A university clinic wants a small wheeled intake robot with a touch screen. A member of staff drives it from a phone to each waiting patient. It registers the patient, checks by camera that a mask is worn, and takes pulse, blood oxygen and skin temperature. It also speaks and listens. Patients may be seated, standing or in a wheelchair, and many are children, so it needs a friendly face that can look along the queue. As an example to them it wears an ordinary 57 cm cap and an adult ear-loop mask.

It works indoors on smooth, dry floors, between rows of chairs, and is wiped with disinfectant between patients. One person carries it over steps and can change its battery without dismantling the body. Staff must be able to stop it with a palm.

The maker is a student robotics team with a prototype workshop. No moulds or press tools can be made, and two people assemble it with hand tools.

| Need | Target or limit |
|---|---|
| Volume | 2 a year |
| Width × depth × height, all projections | 350 × 500 × 1,150 mm at most |
| Mass | 10 kg at most |
| Screen diagonal | 9 inches or more |
| Height of all that patients touch | 600 to 900 mm |
| Top speed | 0.3 to 0.5 m/s |
| Slope while driving | 2 degrees |
| Stop from full speed | within 150 mm |
| Steady push on anything it meets | 25 N at most |
| Supply and running time | 12 V, 20 W average, 2 h |
| Head turn | 50 degrees or more each way |
| Touch loads, without tipping or damage | finger on screen or sensor 10 N; hand resting at the pulse reading 30 N; palm on the stop 45 N |

---

**What a hand can tip**

The touch loads are small, but they act 700 to 800 mm above the floor on a machine that must slip between chairs. Tipping therefore decides the layout before strength does.

I budget 7 kg. Two driven wheels go at the front and free casters at the back, so that it turns on the spot. The wheels stand 276 mm apart, which makes 298 mm over the tyres. That keeps them under a 300 mm console, and no wheel reaches a foot that the console has cleared.

One rear caster would do for driving. But the line from a wheel to a central caster passes only about 75 mm from the centre of gravity, and it leaves a stop button on the shoulder 20 mm outside the support. With two casters, 164 mm apart and 272 mm behind the axle, that distance is 106 mm even with a caster swung inward. The stop, 94 mm off the middle, then lies inside. The price is four points on a stiff board, so on a poor floor one may lift.

The battery is the ballast. Two hours at 20 W need 40 Wh. A sealed lead block of 12 V and 7 Ah holds 84 Wh nominal and weighs 2.1 kg. A lithium pack of 0.5 kg would also run it, but would give away 1.6 × 9.81 × 0.164 = 2.6 N m of hold-down behind the axle. I take the lead block and set it low at the back. My mass list then puts the centre of gravity about 106 mm behind the axle and 346 mm up, still to be weighed.

- **Hand at the pulse sensor:** 30 N × 0.105 m = 3.2 N m forward, against 7 × 9.81 × 0.106 = 7.3 N m.
- **Finger at the top of the screen:** an upright screen would give 10 × 0.81 = 8.1 N m backward, against 10.3 N m with the casters swung forward. That is too close. Sloped at 35 degrees from level, part of the push goes down into the base and 2.7 N m is left. A flat table would be safer still, but a seated patient could not read it.

**Driving, and stopping without a nose-dive**

Starting at 0.5 m/s² takes 3.5 N, a 2 degree slope 2.4 N and rolling about 2.3 N. Together that is 8.2 N, or 0.14 N m at each 70 mm wheel. I buy 12 V gearmotors of 0.5 N m and 110 rpm, which gives 0.40 m/s. With tyre friction near 0.5 the wheels slip at about 0.38 N m each, so an obstacle makes them spin and not stall. Driving forward, the push is then about 20 N at floor level and 10 N at the console, where contact unloads the wheels. Backing, contact loads them instead, and the push can reach 0.5 × 69 = 34 N. Against anything higher than 7.3 / 34 = 0.21 m, such as a chair seat, it tips forward before they slip. The controller therefore halts on motor current before the robot tips: once this shows, for 0.1 s, 8 N more thrust than slope and change of speed need. Rolling takes 2.3 N of that, so the halt answers to about 5.7 N on the obstacle, and at console height it takes 7.3 / 0.75 = 10 N to tip. How far the push rises within the 0.1 s is to be tested.

The gearbox bush carries the wheel. With a hand on the console a wheel takes about 60 N, 16 mm outside the motor's boss: 960 N mm on a 6 mm shaft is 45 MPa, which steel carries easily.

Braking must stay below 9.81 × 106 / 346 = 3.0 m/s², or the casters lift. A relay therefore puts 22 ohms across each motor, for about 2.2 m/s² at first. The speed dies away with a time constant of 0.4 / 2.2 = 0.18 s, so it rolls some 70 mm. That takes the gear losses off, but in braking they add: at 12 V the motors burn 2 × 12² / 26.8 = 10.7 W, or 27 N and about 3.8 m/s² even before those losses. The resistors must therefore be raised until tests show under 3.0.

**A mast inside a body**

The shells could carry the console. A closed nylon tube this wide is strong enough, but its back must be opened for the battery and the electronics, and the screen's position would hang on three stacked prints. I put a 20 × 20 slotted aluminium column inside and let the shells only cover it. The column stands on a dowel and four angle feet on a 15 mm plywood board, which also takes the wood screws of motors, casters and battery tray.

The resting hand is 195 mm ahead of the column and 107 mm to its side. With the console's own 1.3 kg that gives 7.4 N m forward and 3.2 N m sideways. At a second moment of 7,300 mm⁴ the corner sees (7,400 + 3,200) × 10 / 7,300 = 15 MPa, and the top leans about 3 mm. Two bent 3 mm aluminium arms carry the console from the column's sides.

For two robots a year without moulds, the shells are sintered in PA12, 2.2 mm thick, then filled and painted. Powder holds up the screw lugs inside, which a filament print would need support for. The body is a hip, a narrow belt and a chest, each printed in one piece. Brackets, arms, feet, strap and switch panel are laser-cut, and bent where needed, so they need no tools of their own. Hubs, neck and spindle are turned, since they hold shafts and bearings. Small clamps, the eyes and the battery tray are filament prints in PETG.

**The console**

A bought 10.1 inch touch screen has a board 244 mm wide. With screw posts on both sides this sets the 300 mm width. The lit area lies 716 to 788 mm above the floor, and the pulse sensor at about 705 mm. Computer, converter, sensor board, speaker and a 40 mm fan sit in the tray; screen, camera and thermometer sit in the top. The converter stands beside its loads, so that 12 V climbs the column and not a sagging 5 V.

**The head**

A 57 cm cap asks for a head about 180 mm across. Turning its 0.7 kg to 60 degrees a second in 0.2 s needs about 0.0038 × 5.2 = 0.02 N m, and the servo is rated at 0.3. Its output bush should not carry the head as well. Two 6803 bearings, 25 mm apart, do that, and the servo floats on rubber. Travel is 60 degrees each way, with hard stops at 70. The lamp lead runs through the hollow spindle and ends in a socket on top, so the head comes off with one screw.

**Getting in from behind**

Motors and casters go under the board first, then the column and tray. Hip, belt and chest are screwed together on the bench and lowered over the column. Drive board, switch panel, arms, neck, console and head follow.

Service is from the back. One hatch bares the battery and another the upright drive board, while a nape cover bares the servo. The battery slides in with its own fused lead, is strapped, and is then plugged in by a keyed plug in plain sight. Motor leads rise through two 20 mm ways in the board, and the console's leads are tied to the column's front. The camera and sensor leads of the console's top have loops, so that it can be lifted before they are unplugged; the screen's two plugs are reached from outside.

**Check against the brief**

- **Size:** met. Width is 300 mm; with the head turned, the cap's peak reaches about 156 mm from the middle on one side. Depth is 464 mm, over the pedals of the caster brakes, and height about 1,010 mm.
- **Mass:** met on the 7 kg estimate; to be weighed. One person can lift that, but the model has no handle for the steps yet, and needs one.
- **Screen and touch heights:** met, 10.1 inches and about 700 to 790 mm.
- **Speed and slope:** met by calculation, 0.40 m/s and 0.14 of 0.5 N m.
- **Stopping:** about 70 mm expected from the stop button; to be tested. A phone stop, eased at 0.5 m/s², misses with 0.40² / (2 × 0.5) = 0.16 m, so the controller must ease it at 1 m/s² instead.
- **Push:** about 20 N forward at a friction of 0.5, but 25 N at about 0.6, which dry rubber can reach. Backing, the tyres alone would allow 34 N, which misses it, so both ways the controller halts on motor current first, from about 5.7 N; to be tested.
- **Running time:** met, 84 Wh nominal for 40 Wh. At this rate a new block gives about 63 Wh, so it must be replaced before it loses a third. The 20 W average is to be measured.
- **Head turn:** met, 60 degrees.
- **Touch loads:** no tipping, on estimated masses. Wheel shafts and column are strong enough by calculation; gearbox bushes, column feet, arms, console and the stop's nylon turret are to be tested under load.
- **Cap and mask, battery change:** met. The battery needs four hatch screws, two strap screws and one plug, and its lead's two push-on terminals move to the new block.
- **Wiping:** to be tested on painted samples. The thermometer's port is open into the console and must be sealed.
- **Volume and tooling:** met; no piece needs a mould or press tool.
- **Phone driving, registering, mask check, readings and speech:** the devices are drawn, but software, camera view and accuracy aren't shown, and must be proved before release.

Some weaknesses remain. It is no support to lean on: a level push of about 7.3 / 0.75 = 10 N at console height, from the side or from behind, tips it. Even a base that filled the brief's 350 mm and 10 kg would tip sideways at 10 × 9.81 × 0.175 / 0.75 = 23 N, and a leaning child can press harder. Its instructions must therefore put a member of staff beside it, with a hand on its shoulder while a patient is near, and its screen must show "Please don't lean on me" for as long as it serves a patient. The clinic has yet to agree to this attendance, and until it does the hazard stays open. The console leads the range sensor under the board's front by 82 mm and meets tables above its beam, so there the controller halts on motor current, and that software has yet to be proved. Nor do the motors hold it when it is switched off: on a 1:12 ramp 5.7 N pulls at it, and on free casters it may creep. The casters therefore have foot brakes. With the nose downhill they carry about 18.3 N, so their rollers need a grip of 5.7 / 18.3 = 0.31, which is to be tested; until then it must be parked on the level. The pedals stand 20 mm out behind the board only after it has rolled forward, so it is parked at the end of a forward run.

The robot must not be released without the halt on motor current, the staff instructions, the clinic's agreement to them and the screen's warning. Before that the halt must be tested both ways, and the brakes on a 1:12 ramp.

design.py (build123d, millimetres) builds the pieces and their assembly, and ends with product, the parts list, where each made piece names the folder of its shop programs. Its other words: bodies: what moves as one, the first standing still; joins: how the copies of a body hold; joints: a tree, each at 0 in the pose drawn; rolls: how it runs on the floor; cables: drawn only; order: each copy with the way it comes from, and how far; show: about six seconds of the product at work; along: threaded on before the wire is fixed; in_place: wound, tied or threaded where it sits; yearly: how many are made in a year; spec: the ratings, loads, sizes and flows of such a product; turn: leaves its place by turning; drives: what moves each axis. Part 1 of 4:

FILE: design.py
"""IzeRo 2.0, a wheeled patient-intake robot: base board, column, waisted body, touch console and a head in cap and mask."""

import functools
import math

from build123d import *


# ---- Base and wheels; the axle is y = 0 ----
TRACK, WHEEL_D, WHEEL_W, RIM_D, WHEEL_WEB = 276, 70, 22, 52, 2.5
BASE_Z, BASE_T = 60, 15
DECK_Z = BASE_Z + BASE_T
BASE_NOSE, BASE_FRONT_CORNER, BASE_FRONT_R = -57, (119, -29), 6
BASE_FLANK, BASE_FLANK_R, BASE_REAR_CORNER, BASE_REAR_R = (124, 165), 300, (108, 308), 20  # the tail carries the casters
PILOT_D, PILOT_DEPTH = 2.5, 11.5  # for 3.5 mm screws in plywood
BASE_WAYS, BASE_WAY_D = [(-45, 85), (45, 85)], 20  # cable ways
STEEL_T, STEEL_R = 2, 2
MOTOR_X, MOTOR_BRACKET_W, MOTOR_BRACKET_L = 116, 40, 48
MOTOR_BRACKET_HOLES = [(x, y) for x in (-13, 13) for y in (-12, -36)]
# 37 mm gearmotor: M3 on a 31 circle, boss 12, flatted 6 mm shaft 7 off the centre
GEARBOX_D, GEARBOX_L, CAN_D, CAN_L, SHAFT_OFFSET = 37, 24, 34, 30, 7
ENCODER_L = 13  # two-channel Hall encoder on the motor's tail, 2200 counts a wheel turn
MOTOR_PCD, MOTOR_BOSS_D, MOTOR_BOSS_L, SHAFT_D, SHAFT_L, SHAFT_FLAT = 31, 12, 6, 6, 21, 2.5
GEARBOX_HOLES = [(MOTOR_PCD / 2 * math.cos(math.radians(a)), MOTOR_PCD / 2 * math.sin(math.radians(a))) for a in range(30, 360, 60)]
MOTOR_HOLES = [(x, y) for x, y in GEARBOX_HOLES if abs(x) > 1]  # the bracket uses four of the six
HUB_X, HUB_D, HUB_L, HUB_BORE_L, HUB_SET_Z = 122.5, 16, 21, 15, 6
HEX_AF, HEX_L = 12, 6  # 12 mm model wheel hexagon
CASTER_X, CASTER_Y, CASTER_PLATE, CASTER_PITCH = 82, 272, 42, 30
CASTER_TRAIL, ROLLER_D, ROLLER_W = 16, 40, 16
PEDAL_Y, PEDAL_Z = (6, 56), (-17.5, -15.5)  # the caster brake's pedal, let up; it swings inside the console's width
RANGER_Y, RANGER_DROP, RANGER_W, RANGER_PITCH, RANGER_BODY = -51, 9, 27, 12, (21, 8, 8)
RANGER_HOLES = [(-8, 22), (8, 22)]
CLIP_T, CLIP_W, CLIP_REACH, MOTOR_CLIP_AT, MOTOR_LEAD_D, EYE_LEAD_D = 1, 8, 9, (17, 45), 5, 2.5  # nylon P-clips
BATTERY_LEAD_D, BUTTON_LEAD_D, CLIP_BOSS_D, CLIP_BOSS_H = 5, 3.2, 8, 8.5

# ---- Column and battery ----
BODY_Y, COLUMN_Y, COLUMN_W, COLUMN_TOP = 130, 90, 20, 730
COLUMN_OFFSET = COLUMN_Y - BODY_Y
SLOT = [(3.1, 10), (3.1, 8.2), (5.5, 8.2), (5.5, 6.6), (2.8, 3.9)]  # half of the 6 mm slot of a 20 series profile
COLUMN_CORE_D, COLUMN_TAP_L = 4.2, 15
DOWEL_D, DOWEL_L, DOWEL_SEAT_D, DOWEL_SEAT_L, DOWEL_HOLE_D = 5, 24, 4.98, 14, 5.1  # half in the column's core and half in the board
NUT_SPAN, NUT_BALL_Y, NUT_BALL_D = (-5, 11), 7.5, 3.5
ALU_T, ALU_R = 3, 4
FOOT_W, FOOT_L, FOOT_H, FOOT_BOLT, FOOT_SCREW_Z = 18, 26, 42, 17, 30  # from the column's face and the board
NUT_WELL_D, NUT_WELL_DEPTH = 12, 2  # under the board, so that the bolts pass their nuts' locking rings
TIE_T, TIE_W, TIE_ROOM, TIES_Z = 1.1, 3.6, 4, (520, 555)
BATTERY, BATTERY_Y, BATTERY_LIFT = (151, 65, 95), 163.5, 10  # 12 V 7 Ah block, each side within 1
BATTERY_PLAY, BATTERY_PAD, PAD_Y, PAD_SQUEEZE = 0.65, (24, 28, 8), 15, 2.5
TRAY_BACK = BATTERY[1] / 2 + BATTERY_PLAY
BATTERY_POLES = [(62, -20.5), (62, 20.5)]  # minus and plus
TRAY_WALL, TRAY_H, TRAY_HOLES = 3, 45, [(x, y) for x in (-35, 35) for y in (-20, 14)]
STRAP_W, STRAP_T, STRAP_HOLES = 26, 2, [(-7, 5.5), (7, 5.5)]
TRAY_SILL_H, TRAY_FLARE, TRAY_RAMP_X, TRAY_RAMP_L = 20, (4.5, 14), (18, 44), 26  # the battery's lead-in
BLADE, FLAG_Z, FLAG_L, FLAG_D = (4.8, 0.8, 6), 7, 9, 4.5  # the battery's blades, and the flag receptacles on them
FUSE_GAP, FUSE_BODY, FUSE_CAP = 7, (20, 14, 14), (18, 14, 10)  # an in-line holder that lies on the battery, this far from the plus flag
FUSE_SLEEVE_D, FUSE_SLEEVE_LAP, POLE_WIRE_D = 6, 4, 2.5
SOCKET_AT, SOCKET_Y, SOCKET_LUG = (-45, 206), 10, (36, 18, 8.5)  # the battery's socket, above its way in and seen from the hatch
XT60_FLANGE, XT60_BODY, XT60_HOLES = (34, 16, 3), (19, 11.5, 18), [(-12.5, 0), (12.5, 0)]  # XT60E panel socket
XT60_NOSE, XT60_KEY, XT60_GRIP, XT60_PITCH = (13.6, 6.2, 8), 2, (15.6, 8.1, 16), 7.2  # XT60 plug, keyed by two cut corners
VH_PLUG, VH_SEAT, VH_KEY, VH_WALL, VH_AT = (7.9, 6, 16), 6, (3, 1.2), 1, (5, 7)  # the converter's two-pole input, 3.96 pitch
POTTED, POTTED_EAR_T, POTTED_HOLES = (46, 27, 14), 2.5, [(-27.5, 0), (27.5, 0)]  # the case of converter and charger

# ---- Body shells; rows are height, half width and half depth ----
WALL, SHELL_PLAY, FULLNESS = 2.2, 0.5, 3.1
LEAD_IN, LEAD_IN_L = 0.8, 2.5  # of spigots and pegs
BELT_Z, CHEST_Z, SHOULDER_Z, CROWN_Z = 240, 262, 625, 762
HIP_ROWS = [(DECK_Z, 122, 99), (108, 121, 98), (141, 117, 93), (174, 111, 86), (207, 103, 76), (BELT_Z, 94, 65)]
CHEST_ROWS = [(CHEST_Z, 95, 66), (322, 98, 68), (383, 105, 72), (443, 114, 77), (504, 123, 82), (564, 128, 85), (SHOULDER_Z, 130, 86)]
HIP_FEET = [(x, y) for x in (-110, 110) for y in (-32, 32)]
HIP_PEGS, HIP_PEG_D, HIP_PEG_L = [(-112, 0), (112, 0)], 5, 6
HIP_RIM, HIP_RIM_Z = 0.8, (DECK_Z + 1, DECK_Z + 6)
BELT_POSTS = [(x, y) for x in (-78, 78) for y in (-37, 37)]
BELT_LUG_H = 11
RIB_POSTS = [(x, y) for x in (-116, 116) for y in (-30, 30)]
LUG_W, SPIGOT_H, RIB_T, RIB_Z = 12, 6, 3, 617
COLLAR_W, COLLAR_BORE, COLLAR_FUNNEL, BELT_COLLAR_H, RIB_SCREW_Z = 30.5, 20.5, 2, 16, 642
# A hatch has a width and two heights; its lugs have x, height and seat
HATCH, HATCH_LUGS = (184, 0, 218), [(86, 110, 73), (86, 180, 55)]
BOARD_HATCH, BOARD_HATCH_LUGS = (136, 280, 420), [(62, 294, 55), (62, 406, 63)]
SHOULDER_GAP, NAPE_Z, NAPE_SEAT = 1, 638, 80  # the gap takes up what three stacked shells stray from the column
VENT, VENT_GRID = (44, 3), (56, 9, 2, 4)
PANEL, PANEL_Z, PANEL_Y, PANEL_HOLES = (100, 70, 2), 535, 73, [(x, y) for x in (-45, 45) for y in (-30, 30)]
START_AT, ROCKER_AT, JACK_AT, CHARGER_AT = (0, 15), (-25, 15), (25, 15), (0, -12)
STOP_AT, STOP_Z, TURRET_D, TURRET_H, TURRET_T = (94, 0), 740, 46, 34, 4  # on the shoulder, pressed downward inside the wheelbase
STOP_D, START_D, JACK_D, ROCKER_BODY = 22, 12, 8, (19, 12.7)  # standard panel holes
PCB_T, PCB_CORNER = 1.6, 2
DRIVE_PCB, DRIVE_PCB_Y, DRIVE_PCB_Z = (130, 96), 5, 350  # upright, with its parts toward the board hatch
STILE_X, STILE_W, STILE_DEPTH, STILE_Y, RAIL_Z = 33, 9, 16, 0, (402, 414)  # the board's stand on the belt
DRIVE_PCB_HOLES = [(x, y) for x in (-STILE_X, STILE_X) for y in (-42, 42)]
DRIVE_PORTS = {"bond": (-57, -40), "battery": (-45, -40), "right": (-18, -40), "left": (18, -40), "ranger": (45, -40), "charge": (-56, 40), "switch": (-43, 40),
               "console": (-24, 40), "stop": (-6, 40), "start": (6, 40), "servo": (24, 40), "serial": (45, 40)}  # as seen from the hatch
BUTTON_CLIP_Y, BATTERY_CLIP_Y = 30, 20

# ---- Console; x across, y up the slope from the middle of the screen, z out of the face ----
CONSOLE_AT, CONSOLE_SLOPE = (0, -18, 752), 35
CONSOLE_W, CONSOLE_LIP, CONSOLE_HEAD, CONSOLE_T, CONSOLE_SEAM = 300, -145, 85, 40, 14
CONSOLE_CORNER, CONSOLE_CORNER_R, PLATE_T = 21, 36, 3
FLOOR_Z = PLATE_T - CONSOLE_T
SCREEN_LIT, SCREEN, SCREEN_MID, SCREEN_PCB = (222.7, 125.3), (235, 140, 6), 3, (244, 148)
GLASS_Z, GLASS_LAP, GLASS_ROOM, BED_T, BED_SQUEEZE = -1.8, 1.5, 1.2, 1, 0.3  # under the frame's lip, on foam
STRIP_W, STRIP_T, STRIP_SEAM, TAB_W = 216, 2, 0.6, 6
VIDEO_X, VIDEO_Z, VIDEO_TONGUE, VIDEO_NOTCH, VIDEO_RETURN = -65, -10.6, (14, 4.5), (22, 10), (-25, -28)  # HDMI type A
TOUCH_X, TOUCH_PLUG, TOUCH_TONGUE = -44, (10, 16, 6), (6.85, 1.8)  # micro-USB type B
WEBCAM, WEBCAM_Y, WEBCAM_PROUD = (104, 29, 24), -95, 14
TAPE, TAPE_X = (36, 19, 1), 30
SWIVEL_Y, SWIVEL_NOTCH_D = -116, 19
PORT_AT, PORT_D, PORT_HOLES = (-90, -92), 10, [(-9, 0), (9, 0)]
FINGER_AT, FINGER_D, FINGER_H, PULSE_Y, PULSE_D = (107, -99), 53, 10, 4, 16
FINGER_HOLES = [(-17, 0), (17, 0)]
CLAMP_POSTS, CLAMP_Z = [(x, y) for x in (-129, 129) for y in (-36, 36)], -11
CLAMP_T, CLAMP_NOSE, CLAMP_PAD, CLAMP_SQUEEZE = 3.6, -11, (6, 14, 3), 1
CONSOLE_POSTS = [(s * x, y) for s in (-1, 1) for x, y in ((140, 50), (140, -70), (72, -134))]
CLOSING_WELL_D, CLOSING_SLIDE = 7, 1  # the closing screws lie in slots, since tray and top never shrink quite alike
CONSOLE_BOLTS, PAD_T = [(x, y) for x in (-29, 29) for y in (-45, 20)], 5
ARM_SPAN, ARM_FLANGE_X, ARM_Z, ARM_SCREWS_Z = (-60, 35), 40, (656, 716), (666, 706)
COWL_W, COWL_SPAN, COWL_TOE, COWL_POSTS = 104, (-85, 75), (60, 604), [(x, y) for x in (-46, 46) for y in (-55, 5)]
COMPUTER_AT, COMPUTER, COMPUTER_Z = (96, 15), (85, 56), -33
COMPUTER_HOLES = [(x, y) for x in (-19, 39) for y in (-24.5, 24.5)]  # M2.5 at 58 x 49
CONVERTER_AT = (0, 47)  # beside its loads, so that only 12 V runs up the column
FAN_AT, SPEAKER_AT, FAN_W, FAN_T, DUCT_Z = (96, -45), (-100, -103), 40, 10, -30
FAN_HOLES = [(x, y) for x in (-16, 16) for y in (-16, 16)]  # 40 mm fan, holes at 32
SENSOR_PCB, SENSOR_PCB_AT = (76, 54), (-95, 8)
SENSOR_PCB_HOLES = [(x, y) for x in (-34, 34) for y in (-23, 23)]
SENSOR_PORTS = {"supply": (38, -12), "serial": (38, 1), "eyes": (38, 12), "computer": (0, 27),
                "speaker": (-24, -27), "heat": (-11, -27), "pulse": (3, -27), "fan": (15, -27)}  # the plugs' mouths
POLE_PITCH = {"eyes": 1.5, "speaker": 2, "fan": 2.5}  # JST ZE, PH and XH, so that no two-pole plug fits another's socket

# ---- Neck ----
NECK_Z, NECK_D, NECK_H, NECK_RANGE, NECK_STOP = 750, 36, 36, 60, 70
NECK_FLANGE_D, NECK_FLANGE_T, NECK_PILOT_D, NECK_PILOT_L, NECK_THROAT_D = 54, 4, 30, 3, 23
NECK_HOLES = [(x, y) for x in (-16, 16) for y in (-16, 16)]
SHOULDER_POSTS = [(-36, -10), (36, -10)]
NAPE_POSTS, DECK_BACK = [(-24, 743), (24, 743)], 42  # x and height of the nape cover's upper screws, and their seat
BEARING_BORE, BEARING_D, BEARING_W, BEARING_RING_D, BEARING_SEAT = 17, 26, 5, 19.9, 3  # 6803
SEAT_D, JOURNAL_D, SLIDE_D = BEARING_D + 0.01, BEARING_BORE + 0.01, BEARING_BORE - 0.01  # H7, k5 and g6: only the lower inner ring is pressed
SPACER_L, INNER_SPACER_BORE = 20, BEARING_BORE + 0.1
BEARING_TOP = BEARING_SEAT + 2 * BEARING_W + SPACER_L
RING_T, RING_B, RING_GROOVE_D, RING_GROOVE_W, RING_FLOAT = 1.2, 1.75, 27, 1.3, 0.1  # flat snap ring for a 26 mm bore
SPINDLE_Z, SPINDLE_L, SPINDLE_BORE, SPINDLE_FOOT_D, SPINDLE_FOOT_L = 724, 86, 8, 22, 21
SPINDLE_COLLAR_D, SPINDLE_STEM_D, SPINDLE_WAY, SPINDLE_STOP, SPINDLE_SCREW = 19.5, 16.9, 6, 15, 78
SPINDLE_WAY_D, GROMMET_BORE = 5, 3.4
STOP_HEAD_D, STOP_FLAT, STOP_FLAT_W, STOP_BLOCK, STOP_BLOCK_R = 7, 10.2, 8, (10, 7, 9), 15
EYE_SOCKET_D, EYE_SOCKET_L, EYE_TAIL_L, EYE_PLUG_L, EYE_PIN = 10, 13, 5, 14, (5.6, 7)  # they pass the bore of the skull's hub
HORN_D, HORN_T, HORN_RECESS, HORN_PCD = 20, 2.5, 1, 14  # 25-tooth disc horn
HORN_HOLES = [(HORN_PCD / 2 * math.cos(math.radians(a)), HORN_PCD / 2 * math.sin(math.radians(a))) for a in range(45, 360, 90)]
SERVO_Z, SERVO, SERVO_MID, SERVO_EAR_Z = 717, (40, 20, 38), 10, -10  # standard servo
SERVO_EAR_T, SERVO_EAR_HOLE_D, BUSH_T, BUSH_SQUEEZE, EYELET_D, EYELET_T = 2.5, 5, 1.5, 0.2, 3.5, 0.4  # its rubber bushes and eyelets
SHELF_Z = SERVO_Z + SERVO_EAR_Z + BUSH_T - BUSH_SQUEEZE
EYELET_L = SERVO_EAR_T + 2 * (BUSH_T - BUSH_SQUEEZE)
SERVO_HOLES = [(x, y) for x in (-14, 34) for y in (-5, 5)]  # 48 x 10
MOUNT_X, MOUNT_T, MOUNT_SCREW_Z, NECK_DECK_T = (-25, 43), 5, 668, 6

# ---- Head; its origin is the middle of the crown's sphere ----
HEAD_Z, HEAD_R, JAW_DROP, JAW_H, HEAD_WALL, FACE_Y = 884, 90, 16, 80, 2.2, -20
HEAD_POSTS = [(x, z) for x in (-62, 62) for z in (-49, 41)]
HEAD_HUB_D, HEAD_HUB_H = 30, 26
EYE_YAW, EYE_PITCH, EYE_RING_D, EYE_D, EYE_PLUG_D, LED_D = 23, 12, 38, 28, 24, 10
LED_PITCH = 2.54
EAR_X, EAR_Z, EAR_D, EAR_NECK_D, EAR_PEG = 89, 6, 32, 22, 8
AERIAL_ROWS = [(8, 6.2, 12, 2.4), (20, 4.7, 9, 2.5), (34, 2.6, 6, 2.7), (62, -2.5, 2.8, 2.5)]  # height, stand-off, half length, half width
NOSE_ROWS = [(12, 3, 7, 93), (-30, 6, 16, 102)]  # height, half ridge, half root, reach
CAP_AT, CAP_TILT = (8.5, 11, 32.5), (-15, 6.5, -6.5)
CAP_PROFILE, CLOTH_T = [(91, 0), (86, 38), (72, 64), (46, 81), (0, 88)], 1.5
CAP_ARCH, CAP_STRAP_H, CAP_PEAK = (76, 60), 20, (80, 82, 75)
CAP_BINDING, CAP_BINDING_T = 6, 0.8
MASK_STEP, MASK_T, MASK_PLEATS, LOOP_D = 14, 1, (0.2, 0.33, 0.46), 2.2
MASK_HEM, MASK_HEM_T, MASK_SIDE_HEM = 0.08, 0.6, (50, 55.5)  # share of the height, thickness, and angles from the nose
MASK_ROWS = [[(99, -4), (105, -32), (96, -58), (70, -80), (44, -90)],  # radius and height, from the nose outward
             [(92, -4), (98, -32), (91, -58), (69, -79), (47, -89)],
             [(90, -3), (92, -31), (86, -56), (71, -75), (57, -84)],
             [(90, -1), (90, -27), (86, -49), (78, -65), (72, -73)],
             [(90, 1), (90, -15), (90, -30), (90, -44), (91, -58)]]
LOOP_ROWS = [(54, 92.2, -2), (66, 90.9, 8), (78, 89.9, 15.5), (90, 89.4, 18.2), (95.5, 90.1, 14.6), (97.7, 91.1, 6),
             (96, 91.2, -1.8), (86, 91.2, -20), (72, 90.2, -38), (54, 92.2, -55)]  # angle from the nose, radius, height

CLEAR = {2.2: 2.4, 2.5: 2.8, 3: 3.4, 3.5: 4, 4: 4.5, 5: 5.5}  # clearance holes by screw
TAPPING_PILOT = 2.3  # for 2.9 mm screws in plastics

# ---- Frames ----
CUT = Mode.SUBTRACT
BACK = Plane((0, 0, 0), x_dir=(-1, 0, 0), z_dir=(0, 1, 0))
FLIP = Rot(180, 0, 0)
BODY = Pos(0, BODY_Y, 0)
CONSOLE = Pos(*CONSOLE_AT) * Rot(CONSOLE_SLOPE, 0, 0)
HEAD = Pos(0, BODY_Y, HEAD_Z)
CAP = Pos(*CAP_AT) * Rot(*CAP_TILT)
EYES = [Rot(0, 0, s * EYE_YAW) * Rot(90 - EYE_PITCH, 0, 0) * Pos(0, 0, HEAD_R) for s in (-1, 1)]
EARS = [Plane((s * EAR_X, 0, EAR_Z), x_dir=(0, s, 0), z_dir=(s, 0, 0)).location for s in (-1, 1)]
MOTORS = [Plane((s * MOTOR_X, 0, WHEEL_D / 2), x_dir=(0, 1, 0), z_dir=(s, 0, 0)).location for s in (-1, 1)]
MOTOR_BRACKETS = [Plane((s * (MOTOR_X - STEEL_R), SHAFT_OFFSET, BASE_Z), x_dir=(0, s, 0), z_dir=(0, 0, -1)).location for s in (-1, 1)]
CASTERS = [Pos(s * CASTER_X, CASTER_Y, BASE_Z) for s in (-1, 1)]
RANGER = Pos(0, RANGER_Y, BASE_Z)
FEET = [Pos(0, COLUMN_Y, DECK_Z) * Rot(0, 0, a) * Pos(0, -COLUMN_W / 2 - ALU_R - ALU_T, 0) for a in (0, 90, 180, 270)]
FOOT_HOLE = (0, ALU_R + ALU_T - FOOT_BOLT)
TRAY = Pos(0, BATTERY_Y, DECK_Z)
SWITCHES = BODY * BACK.location * Pos(0, PANEL_Z, PANEL_Y + PANEL[2])
SOCKET = BODY * BACK.location * Pos(*SOCKET_AT, SOCKET_Y)
DRIVE = BODY * BACK.location * Pos(0, DRIVE_PCB_Z, DRIVE_PCB_Y)
BATTERY_CLIP = Pos(-DRIVE_PORTS["battery"][0] - CLIP_REACH, BATTERY_CLIP_Y, CHEST_Z + CLIP_BOSS_H)
BUTTON_CLIPS = [BACK.location * Pos(DRIVE_PORTS[port][0] + s * CLIP_REACH, sum(RAIL_Z) / 2, BUTTON_CLIP_Y) * Rot(0, 0, 180 * (s > 0)) for port, s in (("stop", -1), ("start", 1))]
CHARGER = SWITCHES * Pos(*CHARGER_AT, -PANEL[2]) * FLIP
STOP = BODY * Pos(*STOP_AT, STOP_Z)
MOTOR_CLIPS = [Pos(s * MOTOR_CLIP_AT[0], MOTOR_CLIP_AT[1], BASE_Z) * FLIP * Rot(0, 0, 180 * (s < 0)) for s in (-1, 1)]
EYE_CLIP = Plane((MOUNT_X[0], -17, SHELF_Z + 3.5), x_dir=(0, 0, 1), z_dir=(-1, 0, 0))
ARM = Plane((COLUMN_W / 2, 0, -CONSOLE_T - ALU_R - ALU_T), x_dir=(0, 1, 0), z_dir=(1, 0, 0)).location


# ---- Small helpers ----
def block(x, y, z, mode=Mode.ADD):
    """A box between three pairs of coordinates."""
    with Locations((sum(x) / 2, sum(y) / 2, sum(z) / 2)):
        Box(*(abs(b - a) for a, b in (x, y, z)), mode=mode)


def rounds(points, d, z, mode=Mode.ADD, on=Plane.XY):
    """Bosses or holes of diameter d at points of a plane, between two heights."""
    with Locations(*[on.location * Pos(x, y, sum(z) / 2) for x, y in points]):
        Cylinder(d / 2, abs(z[1] - z[0]), mode=mode)


def span(width, middle=0):
    return middle - width / 2, middle + width / 2


def about(centre, points):
    return [(centre[0] + x, centre[1] + y) for x, y in points]


def spots(frame, points, z, flip=False):
    """Places for fasteners at points of a frame; they point down it, or up if flipped."""
    return [frame * Pos(x, y, z) * (FLIP if flip else Location()) for x, y in points]


def seen(frame, point):
    """A point of a frame, in the coordinates that the frame stands in."""
    return tuple((frame * Pos(*point)).position)


def half_section(points):
    """A profile of radius and height, to revolve about z."""
    with BuildSketch(Plane.XZ) as profile:
        Polygon(*points, align=None)
    return profile.sketch


def turned(points):
    with BuildPart() as part:
        revolve(half_section(points), Axis.Z)
    return part.part


def folded(web, flange, t, r):
    """Sheet with one square bend along x. The web lies at y < 0; the flange, drawn at y > 0, stands up."""
    root = web.edges().filter_by(Axis.X).sort_by(Axis.Y)[-1].bounding_box()
    with BuildPart() as sheet:
        extrude(web, t, dir=(0, 0, 1))
        with BuildSketch(Plane.YZ.offset(root.min.X)):
            with Locations((0, r + t)):
                Circle(r + t)
                Circle(r, mode=CUT)
            Rectangle(r + t, r + t, align=Align.MIN, mode=Mode.INTERSECT)
        extrude(amount=root.size.X)
        extrude(Plane.XZ.offset(-r - t) * Pos(0, r + t) * flange, t, dir=(0, -1, 0))
    return sheet.part


# ---- The skin ----
def section(z, a, b):
    """The body's outline at height z, between an ellipse and a rectangle."""
    turns = [2 * math.pi * k / 32 for k in range(32)]
    fulls = [(abs(math.sin(t)) ** FULLNESS + abs(math.cos(t)) ** FULLNESS) ** (-1 / FULLNESS) for t in turns]
    points = [Vector(-a * f * math.sin(t), b * f * math.cos(t), z) for t, f in zip(turns, fulls)]
    return Wire([Edge.make_spline(points, periodic=True, parameters=list(range(33)))])


def slab(row, inset, z):
    """An upright plug of a row's outline, between two heights."""
    return Solid.extrude(Face(section(z[0], row[1] - inset, row[2] - inset)), (0, 0, z[1] - z[0]))


def spigot(row, inset, z):
    """Such a plug with a lead-in at both ends."""
    levels = [(z[0], LEAD_IN), (z[0] + LEAD_IN_L, 0), (z[1] - LEAD_IN_L, 0), (z[1], LEAD_IN)]
    return Solid.make_loft([section(height, row[1] - inset - less, row[2] - inset - less) for height, less in levels], ruled=True)


def skin(rows, inset=0.0):
    """The solid through rows; with an inset, the room inside it, which runs past both ends."""
    if inset:
        rows = [(z, a - inset, b - inset) for z, a, b in rows]
        for end, next_in in ((0, 1), (-1, -2)):
            rows[end] = tuple(p + (p - q) / abs(rows[end][0] - rows[next_in][0]) for p, q in zip(rows[end], rows[next_in]))
    return Solid.make_loft([section(*row) for row in rows])


def shoulder_skin(inset=0.0):
    """The dome that closes the chest; behind the console"""
    z, a, b = CHEST_ROWS[-1]
    z -= bool(inset)
    rows = []
    for k in range(15):
        t = math.radians(84 * k / 14)
        f = (math.sin(t) ** 3 + math.cos(t) ** 3) ** (-1 / 3)
        rows.append((z + (CROWN_Z - inset - z) * f * math.sin(t), (a - inset) * f * math.cos(t), (b - inset) * f * math.cos(t)))
    return skin(rows)


@functools.cache
def head_skin(inset=0.0):
    r = HEAD_R - inset
    with BuildPart() as head:
        with BuildSketch(Plane.XZ):
            with BuildLine():
                CenterArc((0, 0), r, 0, 90)
                Line((0, r), (0, inset - JAW_DROP - JAW_H))
                EllipticalCenterArc((0, -JAW_DROP), r, JAW_H - inset, start_angle=270, arc_size=90)
                Line((r, -JAW_DROP), (r, 0))
            make_face()
        revolve(axis=Axis.Z)
    return Rot(0, 0, 105) * head.part


def lugs(points, z, width=LUG_W):
    """Blocks that reach from screw places out to the side walls."""
    for x, y in points:
        block((x - math.copysign(LUG_W / 2, x), math.copysign(140, x)), span(width, y), z)


def collar(z):
    """A square sleeve on the column between two heights, with a funnel at its lower end"""
    block(span(COLLAR_W), span(COLLAR_W, COLUMN_OFFSET), z)
    block(span(COLLAR_BORE), span(COLLAR_BORE, COLUMN_OFFSET), z, CUT)
    mouths = ((z[0], COLLAR_BORE + 2 * COLLAR_FUNNEL), (z[0] + 2 * COLLAR_FUNNEL, COLLAR_BORE))
    add(Solid.make_loft([Wire.make_rect(side, side, Plane((0, COLUMN_OFFSET, height))) for height, side in mouths]), mode=CUT)


# ---- Base ----
def base_outline():
    (xf, yf), (xm, ym), (xr, yr) = BASE_FRONT_CORNER, BASE_FLANK, BASE_REAR_CORNER
    with BuildSketch() as outline:
        with BuildLine():
            ThreePointArc((-xf, yf), (0, BASE_NOSE), (xf, yf))
            Polyline((xf, yf), (xm, ym), (xr, yr), (-xr, yr), (-xm, ym), (-xf, yf))
        make_face()
        fillet(outline.vertices().group_by(Axis.Y)[1], BASE_FLANK_R)
        fillet(outline.vertices().group_by(Axis.Y)[-1], BASE_REAR_R)
        fillet(outline.vertices().group_by(Axis.Y)[0], BASE_FRONT_R)
    return outline.sketch


CASTER_HOLES = [(x, y) for x in span(CASTER_PITCH) for y in span(CASTER_PITCH)]
BLIND_PILOTS = [seen(frame, hole)[:2] for frames, holes in ((MOTOR_BRACKETS, MOTOR_BRACKET_HOLES), (CASTERS, CASTER_HOLES), ([RANGER], RANGER_HOLES),
                                                          (MOTOR_CLIPS, [(0, 0)])) for frame in frames for hole in holes]
THROUGH_PILOTS = about((0, BATTERY_Y), TRAY_HOLES)
BASE_FOOT_HOLES = [seen(foot, FOOT_HOLE)[:2] for foot in FEET]
BASE_HIP_HOLES = about((0, BODY_Y), HIP_FEET)
BASE_PEG_HOLES = about((0, BODY_Y), HIP_PEGS)


def make_base_board():
    with BuildPart() as board:
        extrude(base_outline(), BASE_T, dir=(0, 0, 1))
        rounds(BLIND_PILOTS, PILOT_D, (0, PILOT_DEPTH), CUT)
        rounds(THROUGH_PILOTS, PILOT_D, (0, BASE_T), CUT)
        rounds(BASE_FOOT_HOLES + BASE_PEG_HOLES, CLEAR[5], (0, BASE_T), CUT)
        rounds([(0, COLUMN_Y)], DOWEL_HOLE_D, (0, BASE_T), CUT)
        rounds(BASE_FOOT_HOLES, NUT_WELL_D, (0, NUT_WELL_DEPTH), CUT)
        rounds(BASE_HIP_HOLES, CLEAR[4], (0, BASE_T), CUT)
        rounds(BASE_WAYS, BASE_WAY_D, (0, BASE_T), CUT)
    return board.part


def motor_bracket_faces():
    centre = (0, BASE_Z - WHEEL_D / 2 - STEEL_R - STEEL_T)
    with BuildSketch() as web:
        Rectangle(MOTOR_BRACKET_W, MOTOR_BRACKET_L, align=(Align.CENTER, Align.MAX))
        fillet(web.vertices().group_by(Axis.Y)[0], 4)
        with Locations(*MOTOR_BRACKET_HOLES):
            Circle(CLEAR[3.5] / 2, mode=CUT)
    with BuildSketch() as flange:
        Rectangle(MOTOR_BRACKET_W, centre[1] + MOTOR_BRACKET_W / 2, align=(Align.CENTER, Align.MIN))
        fillet(flange.vertices().group_by(Axis.Y)[-1], 12)
        with Locations(centre):  # the slot takes the boss of a left or a right motor
            SlotCenterToCenter(2 * SHAFT_OFFSET, MOTOR_BOSS_D + 0.4, mode=CUT)
        with Locations(*about(centre, MOTOR_HOLES)):
            Circle(CLEAR[3] / 2, mode=CUT)
    return web.sketch, flange.sketch


def make_motor_bracket():
    return folded(*motor_bracket_faces(), STEEL_T, STEEL_R)


def make_gearmotor():
    axis, rear = [(SHAFT_OFFSET, 0)], -GEARBOX_L - CAN_L
    with BuildPart() as motor:
        rounds(axis, GEARBOX_D, (-GEARBOX_L, 0))
        rounds(axis, CAN_D, (rear, -GEARBOX_L))
        rounds(axis, CAN_D + 2, (rear - ENCODER_L, rear))  # the encoder's cap
        chamfer(motor.edges().filter_by(GeomType.CIRCLE).sort_by(Axis.Z)[0], 1)
        block(span(14, SHAFT_OFFSET), span(5.5), (rear - ENCODER_L, rear - ENCODER_L + 5), CUT)  # its six-pole socket
        rounds([(0, 0)], MOTOR_BOSS_D, (0, MOTOR_BOSS_L))
        rounds([(0, 0)], SHAFT_D + 0.04, (-10, MOTOR_BOSS_L), CUT)
        rounds(about(axis[0], GEARBOX_HOLES), 3, (-6, 0), CUT)
    return motor.part


def make_gearmotor_shaft():
    with BuildPart() as shaft:
        rounds([(0, 0)], SHAFT_D - 0.02, (-10, SHAFT_L))
        chamfer(shaft.edges().sort_by(Axis.Z)[-1], 0.4)
        block((SHAFT_FLAT, SHAFT_D), span(SHAFT_D), (MOTOR_BOSS_L + 2, SHAFT_L), CUT)
    return shaft.part


def make_wheel_hub():
    r, bore, drilled = HUB_D / 2, SHAFT_D / 2, SHAFT_D / 2 - 0.1
    with BuildPart() as hub:
        revolve(half_section([(bore + 0.4, 0), (r - 0.5, 0), (r, 0.5), (r, HUB_L), (2, HUB_L), (2, HUB_BORE_L + 1.1), (drilled, HUB_BORE_L + 0.6),
                              (drilled, HUB_BORE_L), (bore, HUB_BORE_L), (bore, 0.4)]), Axis.Z)
        with BuildSketch(Plane.XY.offset(HUB_L)):
            Circle(HUB_D)
            RegularPolygon(HEX_AF / 2, 6, major_radius=False, mode=CUT)
        extrude(amount=-HEX_L, mode=CUT)
        rounds([(0, HUB_SET_Z)], 4, (0, r), CUT, Plane.YZ)  # M4 set screw
    return hub.part


WEB_Z = HUB_X + HUB_L - TRACK / 2


def make_wheel():
    with BuildPart() as wheel:
        rounds([(0, 0)], RIM_D, span(WHEEL_W - 2))
        rounds([(0, 0)], RIM_D - 6, (-WHEEL_W, WEB_Z), CUT)
        rounds([(0, 0)], RIM_D - 6, (WEB_Z + WHEEL_WEB, WHEEL_W), CUT)
        rounds([(0, 0)], 19, (WEB_Z - HEX_L + 0.5, WEB_Z))
        with BuildSketch(Plane.XY.offset(WEB_Z)):
            RegularPolygon(HEX_AF / 2 + 0.05, 6, major_radius=False)
        extrude(amount=-HEX_L, mode=CUT)
        with BuildSketch():
            Circle(CLEAR[4] / 2)
            with PolarLocations(16, 6):
                Circle(5)
        extrude(amount=WHEEL_W, mode=CUT)
    return wheel.part


def make_tyre():
    with BuildPart() as tyre:
        with BuildSketch(Plane.XZ) as profile:
            with Locations((RIM_D / 2, 0)):
                Rectangle((WHEEL_D - RIM_D) / 2, WHEEL_W, align=(Align.MIN, Align.CENTER))
            fillet(profile.vertices().group_by(Axis.X)[-1], 7)
            with Locations((WHEEL_D / 2, 0)):
                Rectangle(1.6, 1.2, mode=CUT)
        revolve(axis=Axis.Z)
    return tyre.part


def make_caster_plate():
    with BuildPart() as plate:
        with BuildSketch():
            RectangleRounded(CASTER_PLATE, CASTER_PLATE, 4)
            with Locations(*CASTER_HOLES):
                Circle(CLEAR[3.5] / 2, mode=CUT)
        extrude(amount=-STEEL_T)
        revolve(half_section([(0, -2), (15, -2), (13, -7), (3, -7), (3, -12), (5, -12), (5, -13.5), (0, -13.5)]), Axis.Z)  # race and king pin
    return plate.part


ROLLER_AT = (CASTER_TRAIL, ROLLER_D / 2 - BASE_Z)


def make_caster_fork():
    inside = ROLLER_W / 2 + 0.5
    with BuildPart() as fork:
        with BuildSketch(Plane.YZ) as cheek:
            Polygon((-10, -9), (-8, -20), (ROLLER_AT[0] - 4, ROLLER_AT[1] - 6), (ROLLER_AT[0] + 7, ROLLER_AT[1] - 6), (ROLLER_AT[0] + 5, -28), (10, -9), align=None)
            fillet(cheek.vertices().group_by(Axis.Y)[0], 4)
        extrude(amount=inside + 1.5, both=True)
        block(span(2 * inside), (-30, 40), (-60, -11.95), CUT)
        rounds([(0, 0)], 30, (-11.95, -7.05))
        rounds([(0, 0)], 6.1, (-12, -7), CUT)
        rounds([ROLLER_AT], 5, span(2 * inside), on=Plane.YZ)  # riveted axle
        block(span(2 * inside + 2), PEDAL_Y, PEDAL_Z)  # trodden down, it clamps the roller
        for s in (-1, 1):
            rounds([ROLLER_AT], 8, (s * (inside + 1.5), s * (inside + 3)), on=Plane.YZ)
    return fork.part


def make_caster_roller():
    with BuildPart() as roller:
        Cylinder(ROLLER_D / 2, ROLLER_W)
        fillet(roller.edges().filter_by(GeomType.CIRCLE), 3)
        Hole(2.55)
    return roller.part


RANGER_EYES = [(x, -RANGER_DROP) for x in span(RANGER_PITCH)]


def make_range_holder():
    with BuildPart() as holder:
        block(span(RANGER_W), (0, 12), (-RANGER_DROP - 6, 0))
        block(span(RANGER_W), (12, 28), (-3, 0))
        rounds(RANGER_EYES, 11, (-4, 0), on=BACK)
        rounds(RANGER_EYES, 6 + SHELL_PLAY, (-4, 2), CUT, BACK)
        block(span(RANGER_BODY[0] + SHELL_PLAY), (2, 12), span(RANGER_BODY[2] + SHELL_PLAY, -RANGER_DROP), CUT)
        rounds(RANGER_HOLES, CLEAR[3.5], (-3, 0), CUT)
    return holder.part


def make_range_sensor():
    with BuildPart() as sensor:
        block(span(RANGER_BODY[0]), (2, 2 + RANGER_BODY[1]), span(RANGER_BODY[2], -RANGER_DROP))
        rounds(RANGER_EYES, 6, (-3, 2), on=BACK)
    return sensor.part


# ---- Column and battery
def column_section():
    with BuildSketch() as profile:
        RectangleRounded(COLUMN_W, COLUMN_W, 1.5)
        with PolarLocations(0, 4):
            Polygon(*SLOT[::-1], *[(-x, y) for x, y in SLOT], align=None, mode=CUT)
        fillet([v for v in profile.vertices() if min(abs(v.X), abs(v.Y)) < 6], 0.4)
        Circle(COLUMN_CORE_D / 2, mode=CUT)
    return profile.sketch


COLUMN_L = COLUMN_TOP - DECK_Z


def make_column():
    with BuildPart() as column:
        extrude(column_section(), COLUMN_L)
        rounds([(0, 0)], 5, (COLUMN_L - COLUMN_TAP_L, COLUMN_L), CUT)  # M5
        rounds([(0, 0)], DOWEL_SEAT_D, (0, DOWEL_SEAT_L), CUT)
    return column.part


def make_slot_nut():
    """Its origin lies in the column's face, and its length along y. The sprung ball presses on the slot's floor, so that the nut stays where it is put."""
    half = [(2.9, -0.5), (2.9, -1.8), (5, -1.8), (5, -3.2), (3.2, -5.2)]
    with BuildPart() as nut:
        extrude(Pos(0, NUT_SPAN[0]) * half_section(half + [(-x, z) for x, z in half[::-1]]), NUT_SPAN[1] - NUT_SPAN[0], dir=(0, 1, 0))
        with Locations((0, NUT_BALL_Y, SLOT[-1][1] - COLUMN_W / 2 + NUT_BALL_D / 2)):
            Sphere(NUT_BALL_D / 2)
        rounds([(0, 0)], 5, (-6, 0), CUT)
    return nut.part


def column_foot_faces():
    bend = ALU_R + ALU_T
    with BuildSketch() as web:
        Rectangle(FOOT_W, FOOT_L - bend, align=(Align.CENTER, Align.MAX))
        fillet(web.vertices().group_by(Axis.Y)[0], 3)
        with Locations(FOOT_HOLE):
            Circle(CLEAR[5] / 2, mode=CUT)
    with BuildSketch() as flange:
        Rectangle(FOOT_W, FOOT_H - bend, align=(Align.CENTER, Align.MIN))
        fillet(flange.vertices().group_by(Axis.Y)[-1], 3)
        with Locations((0, FOOT_SCREW_Z - bend)):
            Circle(CLEAR[5] / 2, mode=CUT)
    return web.sketch, flange.sketch


def make_column_foot():
    return folded(*column_foot_faces(), ALU_T, ALU_R)


BATTERY_TOP = BATTERY_LIFT + BATTERY[2]
STRAP_Z = BATTERY_TOP + BATTERY_PAD[2] - PAD_SQUEEZE


def make_battery():
    with BuildPart() as battery:
        Box(*BATTERY, align=(Align.CENTER, Align.CENTER, Align.MIN))
        fillet(battery.edges().filter_by(Axis.Z) + battery.edges().group_by(Axis.Z)[-1], 2.5)
        for x, y in BATTERY_POLES:
            block(span(BLADE[0], x), span(BLADE[1], y), (BATTERY[2], BATTERY[2] + BLADE[2]))
    return battery.part


def make_flag_receptacle():
    """It stands on the battery's top, and its wire leaves level, along x."""
    with BuildPart() as flag:
        block(span(7), span(3.5), (0.5, FLAG_Z))
        rounds([(0, FLAG_Z)], FLAG_D, (-3.5, FLAG_L), on=Plane.YZ)
        block(span(BLADE[0]), span(BLADE[1] - 0.04), (0, BLADE[2]), CUT)
    return flag.part


def make_fuse_holder():
    """It lies on its side, and its wire runs along x through the origin; a sleeve covers the wire as far as the flag's barrel."""
    end = -FUSE_BODY[0] / 2
    barrel = (end - FUSE_GAP - FUSE_SLEEVE_LAP, end - FUSE_GAP)
    with BuildPart() as holder:
        Box(*FUSE_BODY)
        fillet(holder.edges().filter_by(Axis.Y), 2)
        block(span(FUSE_CAP[0]), (FUSE_BODY[1] / 2, FUSE_BODY[1] / 2 + FUSE_CAP[1]), span(FUSE_CAP[2]))  # the cap over the blade fuse
        fillet(holder.edges().group_by(Axis.Y)[-1], 2)
        rounds([(0, 0)], FUSE_SLEEVE_D, (barrel[0], end), on=Plane.YZ)
        rounds([(0, 0)], FLAG_D, barrel, CUT, Plane.YZ)
        rounds([(0, 0)], POLE_WIRE_D, (barrel[1], end), CUT, Plane.YZ)
    return holder.part


def xt60_section(width, height):
    with BuildSketch() as keyed:
        Rectangle(width, height)
        chamfer(keyed.vertices().group_by(Axis.X)[0], XT60_KEY)  # the minus side
    return keyed.sketch


def make_battery_socket():
    with BuildPart() as socket:
        with BuildSketch():
            RectangleRounded(*XT60_FLANGE[:2], 4)
            with Locations(*XT60_HOLES):
                Circle(CLEAR[3] / 2, mode=CUT)
        extrude(amount=XT60_FLANGE[2])
        block(span(XT60_BODY[0]), span(XT60_BODY[1]), (-XT60_BODY[2], 0))
        extrude(Pos(0, 0, XT60_FLANGE[2]) * xt60_section(XT60_NOSE[0], XT60_NOSE[1] - 0.04), -XT60_NOSE[2], mode=CUT)  # sprung contacts
    return socket.part


def make_battery_plug():
    with BuildPart() as plug:
        extrude(xt60_section(*XT60_GRIP[:2]), XT60_GRIP[2])
        extrude(xt60_section(*XT60_NOSE[:2]), -XT60_NOSE[2])
    return plug.part


def make_battery_tray():
    width, front, back = BATTERY[0] + 2 * BATTERY_PLAY, -TRAY_BACK, TRAY_BACK
    with BuildPart() as tray:
        with BuildSketch(Plane.YZ):
            Polygon((front - TRAY_WALL, 0), (back, 0), (back, TRAY_SILL_H), (0, TRAY_H), (front - TRAY_WALL, TRAY_H), align=None)
        extrude(amount=width / 2 + TRAY_WALL, both=True)
        block(span(width), (front, back), (BATTERY_LIFT, TRAY_H), CUT)
        for s in (-1, 1):  # pockets between the rails
            block((s * 4, s * (width / 2 - 8)), (front, back - 10), (TRAY_WALL, BATTERY_LIFT), CUT)
        with BuildSketch():  # they lead the battery in from the back,
            (out, length), x = TRAY_FLARE, width / 2
            Polygon((x, back), (x + TRAY_WALL, back), (x + TRAY_WALL + out, back + length), (x + out, back + length), align=None)
            mirror(about=Plane.YZ)
        extrude(amount=TRAY_SILL_H, dir=(0, 0, 1))
        for s in (-1, 1):  # and the ramps beside the strap lift it from the board
            with BuildSketch(Plane.YZ.offset(s * TRAY_RAMP_X[0])):
                Polygon((back, 0), (back + TRAY_RAMP_L, 0), (back + TRAY_RAMP_L, 0.8), (back, BATTERY_LIFT), align=None)
            extrude(amount=s * (TRAY_RAMP_X[1] - TRAY_RAMP_X[0]))
        with BuildSketch(Plane.YZ):  # the post that the strap hooks into
            Polygon((front - 18, 0), (front, 0), (front, STRAP_Z + 8), (front - 5, STRAP_Z + 8), align=None)
        extrude(amount=STRAP_W / 2 + 5, both=True)
        block(span(STRAP_W + 2), (front - 20, front - TRAY_WALL), (0, STRAP_Z + 8), CUT)
        block(span(STRAP_W + 1), (front - 6, front), (STRAP_Z - 1, STRAP_Z + STRAP_T), CUT)
        rounds(TRAY_HOLES, CLEAR[3.5], (0, TRAY_WALL), CUT)
        rounds(STRAP_HOLES, 4, (back - 7.5, back), CUT, BACK)
    return tray.part


def battery_strap_faces():
    drop = STRAP_Z - STRAP_T
    with BuildSketch() as web:
        Rectangle(STRAP_W, BATTERY[1] + 6, align=(Align.CENTER, Align.MAX))
        fillet(web.vertices().group_by(Axis.Y)[0], 3)
    with BuildSketch() as flange:
        Rectangle(STRAP_W, drop - 0.5, align=(Align.CENTER, Align.MIN))
        fillet(flange.vertices().group_by(Axis.Y)[-1], 3)
        with Locations(*[(x, drop - z) for x, z in STRAP_HOLES]):
            Circle(CLEAR[3] / 2, mode=CUT)
    return web.sketch, flange.sketch


def make_battery_strap():
    return folded(*battery_strap_faces(), STRAP_T, STRAP_T)


def potted_case():
    with BuildPart() as case:
        Box(*POTTED, align=(Align.CENTER, Align.CENTER, Align.MIN))
        fillet(case.edges().filter_by(Axis.Z), 2)
        with BuildSketch():
            SlotOverall(64, 12)
        extrude(amount=POTTED_EAR_T)
        rounds(POTTED_HOLES, CLEAR[3], (0, POTTED_EAR_T), CUT)
    return case.part


CONVERTER_INLET = Plane((VH_AT[0], -POTTED[1] / 2, VH_AT[1]), x_dir=(1, 0, 0), z_dir=(0, -1, 0)).location


def make_converter_plug():
    width, height, length = VH_PLUG
    with BuildPart() as plug:
        block(span(width), span(height), (0, length))
        block(span(VH_KEY[0]), (height / 2, height / 2 + VH_KEY[1]), (0, length))  # key and latch
    return plug.part


def make_converter():
    width, height, _ = VH_PLUG
    with BuildPart() as inlet:
        block(span(width + 2 * VH_WALL), (-height / 2 - VH_WALL, height / 2 + VH_KEY[1] + VH_WALL), (0, VH_SEAT))
        block(span(width - 0.04), span(height), (0, VH_SEAT), CUT)  # sprung contacts
        block(span(VH_KEY[0] + 0.2), (0, height / 2 + VH_KEY[1] + 0.1), (0, VH_SEAT), CUT)
    with BuildPart() as converter:
        add(potted_case())
        add(CONVERTER_INLET * inlet.part)
    return converter.part


def make_charger():
    return potted_case()


# ---- Body shells ----
def hatch_outline(opening, gap):
    width, low, high = opening
    with BuildSketch() as outline:
        with Locations((0, (low + high) / 2)):
            RectangleRounded(width + 2 * gap, high - low + 2 * gap, 10 + gap)
    return outline.sketch


def hatch_lugs(seats):
    for x, z, seat in seats:
        for s in (-1, 1):
            block((s * (x - 5), s * 140), (seat - 9, seat), span(LUG_W, z))


def hatch_inserts(seats):
    for x, z, seat in seats:
        rounds([(-x, z), (x, z)], 4, (seat - 7.5, seat), CUT, BACK)


def hatch(rows, opening, seats):
    """A piece of a shell's back, with four pads for its screws."""
    with BuildPart() as room:
        add(skin(rows, WALL))
        for x, z, seat in seats:
            for s in (-1, 1):
                block(span(10, s * x), (seat, 120), span(10, z), CUT)
    with BuildPart() as lid:
        add(skin(rows))
        for x, z, seat in seats:
            rounds([(-x, z), (x, z)], 6.5, (seat + 3, 120), CUT, BACK)
            rounds([(-x, z), (x, z)], CLEAR[3], (seat, seat + 3), CUT, BACK)
        add(room.part, mode=CUT)
        extrude(BACK * hatch_outline(opening, 0), 120, mode=Mode.INTERSECT)
    return lid.part


def make_hip_shell():
    with BuildPart() as fittings:
        lugs(HIP_FEET, (DECK_Z, DECK_Z + 13))
        lugs(HIP_PEGS, (DECK_Z, DECK_Z + 6))
        lugs(BELT_POSTS, (BELT_Z - BELT_LUG_H, BELT_Z))
        hatch_lugs(HATCH_LUGS)
        add(skin(HIP_ROWS, WALL / 2), mode=Mode.INTERSECT)
    with BuildPart() as hip:
        add(skin(HIP_ROWS))
        add(slab(HIP_ROWS[0], -HIP_RIM, HIP_RIM_Z))
        add(skin(HIP_ROWS, WALL), mode=CUT)
        extrude(BACK * hatch_outline(HATCH, SHELL_PLAY), 120, mode=CUT)
        add(fittings.part)
        rounds(HIP_FEET, 5, (DECK_Z, DECK_Z + 11), CUT)
        with Locations(*[(x, y, DECK_Z) for x, y in HIP_PEGS]):  # they find the board's holes
            r = HIP_PEG_D / 2
            add(turned([(0, -HIP_PEG_L), (r - LEAD_IN, -HIP_PEG_L), (r, LEAD_IN_L - HIP_PEG_L), (r, 0), (0, 0)]))
        rounds(BELT_POSTS, CLEAR[4], (BELT_Z - BELT_LUG_H, BELT_Z), CUT)
        hatch_inserts(HATCH_LUGS)
    return hip.part


def make_rear_hatch():  # the battery slides out here
    with BuildPart() as lid:
        add(hatch(HIP_ROWS, HATCH, HATCH_LUGS))
        block(span(2 * HATCH[0]), (0, 120), (0, DECK_Z + SHELL_PLAY), CUT)
        with BuildSketch(BACK):  # the battery's vents
            with Locations((0, 160)), GridLocations(*VENT_GRID):
                SlotOverall(*VENT)
        extrude(amount=120, mode=CUT)
    return lid.part


def make_board_hatch():  # the drive board's plugs, fuses and screws face it, and the board comes straight out
    with BuildPart() as lid:
        add(hatch(CHEST_ROWS, BOARD_HATCH, BOARD_HATCH_LUGS))
    return lid.part


DRIVE_PCB_POSTS = about((0, DRIVE_PCB_Z), DRIVE_PCB_HOLES)

def board_stand():
    """Two stiles on the belt's deck and a rail, which a second collar steadies on the column"""
    (low, high), front, reach = RAIL_Z, STILE_Y - RIB_T, STILE_X + STILE_W / 2
    with BuildPart() as stand:
        for x in (-STILE_X, STILE_X):
            block(span(STILE_W, x), (front, STILE_Y), (CHEST_Z, high))
            block(span(RIB_T, x), (STILE_Y - STILE_DEPTH, front), (CHEST_Z, low + RIB_T))
        block((-reach, reach), (front, STILE_Y), RAIL_Z)
        with BuildSketch(Plane.XY.offset(low)):
            side = [(reach, front), (reach, STILE_Y - STILE_DEPTH), (COLLAR_W / 2, COLUMN_OFFSET)]
            Polygon(*side[::-1], *[(-x, y) for x, y in side], align=None)
        extrude(amount=RIB_T)
        collar(RAIL_Z)
        rounds(DRIVE_PCB_POSTS, 8, (STILE_Y, DRIVE_PCB_Y), on=BACK)
        rounds(DRIVE_PCB_POSTS, 4, (DRIVE_PCB_Y - 7.5, DRIVE_PCB_Y), CUT, BACK)
        for clip in BUTTON_CLIPS:
            rounds([(0, 0)], CLIP_BOSS_D, (STILE_Y - BUTTON_CLIP_Y, 0), on=Plane(clip))
            rounds([(0, 0)], TAPPING_PILOT, (-CLIP_BOSS_H, 0), CUT, Plane(clip))
    return stand.part


def socket_lug():
    """It hangs under the belt's deck, between two ribs that run on to the belt's back"""
    (u, z), (width, height, thick), deck = SOCKET_AT, SOCKET_LUG, CHEST_Z - RIB_T
    low, toe = z - height / 2, STILE_Y - STILE_DEPTH - 4
    with BuildPart() as lug:
        block(span(width, -u), (SOCKET_Y - thick, SOCKET_Y), span(height, z))
        block(span(width, -u), (SOCKET_Y - RIB_T, SOCKET_Y), (z, deck))
        for s in (-1, 1):
            with BuildSketch(Plane.YZ.offset(s * width / 2 - u)):
                Polygon((SOCKET_Y - thick, low), (SOCKET_Y, low), (SOCKET_Y, BELT_Z), (70, BELT_Z + SPIGOT_H), (70, deck), (toe, deck), (toe, BELT_Z), align=None)
            extrude(amount=-s * RIB_T)
        add(slab(HIP_ROWS[-1], WALL + 1, (low - 1, CHEST_Z)), mode=Mode.INTERSECT)
        block(span(XT60_BODY[0] + SHELL_PLAY, -u), (SOCKET_Y - thick, SOCKET_Y), span(XT60_BODY[1] + SHELL_PLAY, z), CUT)
        rounds(about(SOCKET_AT, XT60_HOLES), TAPPING_PILOT, (SOCKET_Y - thick, SOCKET_Y), CUT, BACK)
    return lug.part


def make_belt():
    row = HIP_ROWS[-1]
    with BuildPart() as fittings:
        for x, y in BELT_POSTS:
            block((x, math.copysign(140, x)), span(3, y), (BELT_Z, CHEST_Z))
        add(slab(row, WALL, (BELT_Z - 1, CHEST_Z + 1)), mode=Mode.INTERSECT)
        rounds(BELT_POSTS, 10, (BELT_Z, CHEST_Z))
    with BuildPart() as notches:  # they clock the belt on both shells' lugs
        lugs(BELT_POSTS, (BELT_Z - 10, BELT_Z), LUG_W + 2 * SHELL_PLAY)
        lugs(BELT_POSTS, (CHEST_Z, CHEST_Z + 10), LUG_W + 2 * SHELL_PLAY)
    with BuildPart() as belt:
        add(slab(row, 0, (BELT_Z, CHEST_Z)))
        add(spigot(row, WALL + SHELL_PLAY, (BELT_Z - SPIGOT_H, BELT_Z + SPIGOT_H)))
        add(spigot(CHEST_ROWS[0], WALL + SHELL_PLAY, (CHEST_Z - SPIGOT_H, CHEST_Z + SPIGOT_H)))
        add(slab(row, 4.5, (BELT_Z - 10, CHEST_Z - RIB_T)), mode=CUT)
        add(slab(row, 4, (CHEST_Z, CHEST_Z + 10)), mode=CUT)
        add(notches.part, mode=CUT)
        add(fittings.part)
        collar((CHEST_Z - RIB_T, CHEST_Z + BELT_COLLAR_H))
        rounds(BELT_POSTS, CLEAR[4], (BELT_Z, CHEST_Z), CUT)
        add(board_stand())
        add(socket_lug())
        rounds([(0, 0)], CLIP_BOSS_D, (-CLIP_BOSS_H, 0), on=Plane(BATTERY_CLIP))
        rounds([(0, 0)], TAPPING_PILOT, (-CLIP_BOSS_H, 0), CUT, Plane(BATTERY_CLIP))
        with BuildSketch(Plane.XY.offset(CHEST_Z)):  # cable ways and an air way
            with Locations((-41, -36), (41, -36)):
                RectangleRounded(42, 26, 5)
            with Locations((0, 16)):
                RectangleRounded(48, 60, 8)
        extrude(amount=-RIB_T, mode=CUT)
    return belt.part


def make_chest_shell():
    with BuildPart() as fittings:
        lugs(BELT_POSTS, (CHEST_Z, CHEST_Z + BELT_LUG_H))
        lugs(RIB_POSTS, (RIB_Z - 10, RIB_Z))
        hatch_lugs(BOARD_HATCH_LUGS)
        block(span(PANEL[0] + 6), (PANEL_Y - 8, 120), span(PANEL[1] + 6, PANEL_Z))
        add(skin(CHEST_ROWS, WALL / 2), mode=Mode.INTERSECT)
    with BuildPart() as chest:
        add(skin(CHEST_ROWS))
        add(skin(CHEST_ROWS, WALL), mode=CUT)
        extrude(BACK * hatch_outline(BOARD_HATCH, SHELL_PLAY), 120, mode=CUT)
        add(fittings.part)
        hatch_inserts(BOARD_HATCH_LUGS)
        rounds(BELT_POSTS, 5, (CHEST_Z, CHEST_Z + BELT_LUG_H), CUT)
        rounds(RIB_POSTS, 4, (RIB_Z - 7.5, RIB_Z), CUT)
        with BuildSketch(BACK.offset(PANEL_Y)):  # the switch panel's recess
            with Locations((0, PANEL_Z)):
                RectangleRounded(PANEL[0] + 1, PANEL[1] + 1, 5)
        extrude(amount=40, mode=CUT)
        with BuildSketch(BACK.offset(PANEL_Y)):
            with Locations((0, PANEL_Z)):
                RectangleRounded(PANEL[0] - 14, PANEL[1] - 12, 9)
            with Locations(*about((0, PANEL_Z), PANEL_HOLES)):
                Circle(2)
        extrude(amount=-8, mode=CUT)
    return chest.part


def make_chest_rib():
    row, inset, top = CHEST_ROWS[-1], WALL + SHELL_PLAY + 0.1, RIB_Z + RIB_T
    with BuildPart() as spokes:
        block((-140, 140), span(16, COLUMN_OFFSET), (RIB_Z, top))
        block((-140, 140), span(3, COLUMN_OFFSET), (top, top + 8))
        block(span(12), (COLUMN_OFFSET, 140), (RIB_Z, top))
        block(span(3), (COLUMN_OFFSET, 140), (top, top + 8))
        lugs(RIB_POSTS, (RIB_Z, top))
        add(slab(row, inset + 1, (RIB_Z - 1, SHOULDER_Z + 10)), mode=Mode.INTERSECT)
    with BuildPart() as rib:
        add(spigot(row, inset, (RIB_Z, SHOULDER_Z + SPIGOT_H)))
        add(slab(row, inset + 2, (top, SHOULDER_Z + 10)), mode=CUT)
        add(slab(row, inset + 8, (RIB_Z - 1, top + 1)), mode=CUT)
        add(spokes.part)
        collar((RIB_Z, RIB_SCREW_Z + 10))
        rounds([(COLUMN_OFFSET, RIB_SCREW_Z)], CLEAR[5], span(COLLAR_W + 2), CUT, Plane.YZ)
        block(span(LUG_W), (NAPE_SEAT - 10, NAPE_SEAT), (RIB_Z, NAPE_Z + 6))
        rounds([(0, NAPE_Z)], 4, (NAPE_SEAT - 7.5, NAPE_SEAT), CUT, BACK)
        rounds(RIB_POSTS, CLEAR[3], (RIB_Z, top), CUT)
    return rib.part


@functools.cache
def shoulders():
    """Both covers round the neck, before they are parted"""
    with BuildPart() as bosses:
        rounds(SHOULDER_POSTS, 16, (NECK_Z, CROWN_Z))
        for x, y in SHOULDER_POSTS:  # ribs that spread a knock into the dome
            block(span(4, x), (y - 30, y), (NECK_Z, CROWN_Z))
        rounds(NAPE_POSTS, 10, (DECK_BACK, 120), on=BACK)
        block(span(10), (NAPE_SEAT, 120), span(12, NAPE_Z))
        add(shoulder_skin(WALL / 2), mode=Mode.INTERSECT)
    with BuildPart() as cover:
        add(shoulder_skin())
        with Locations(BODY.inverse() * CONSOLE * Pos(0, COWL_SPAN[1], -CONSOLE_T - 0.5)):  # closes the cowl's back
            Box(COWL_W - 2 * WALL - 1, WALL, 40, align=(Align.CENTER, Align.MAX, Align.MAX))
        add(shoulder_skin(WALL), mode=CUT)
        add(bosses.part)
        block(span(300), span(300), span(2 * SHOULDER_GAP, SHOULDER_Z), CUT)
        rounds([(0, 0)], NECK_D + 1, (NECK_Z, CROWN_Z + 1), CUT)
        rounds(SHOULDER_POSTS, CLEAR[3], (NECK_Z, CROWN_Z), CUT)
        rounds(SHOULDER_POSTS, 6.5, (NECK_Z + 4, CROWN_Z + 1), CUT)
        rounds(NAPE_POSTS, CLEAR[3], (DECK_BACK, 120), CUT, BACK)
        rounds(NAPE_POSTS, 6.5, (DECK_BACK + 4, 120), CUT, BACK)
        rounds([STOP_AT], TURRET_D + 2 * SHELL_PLAY, (SHOULDER_Z + 50, CROWN_Z), CUT)
    return cover.part
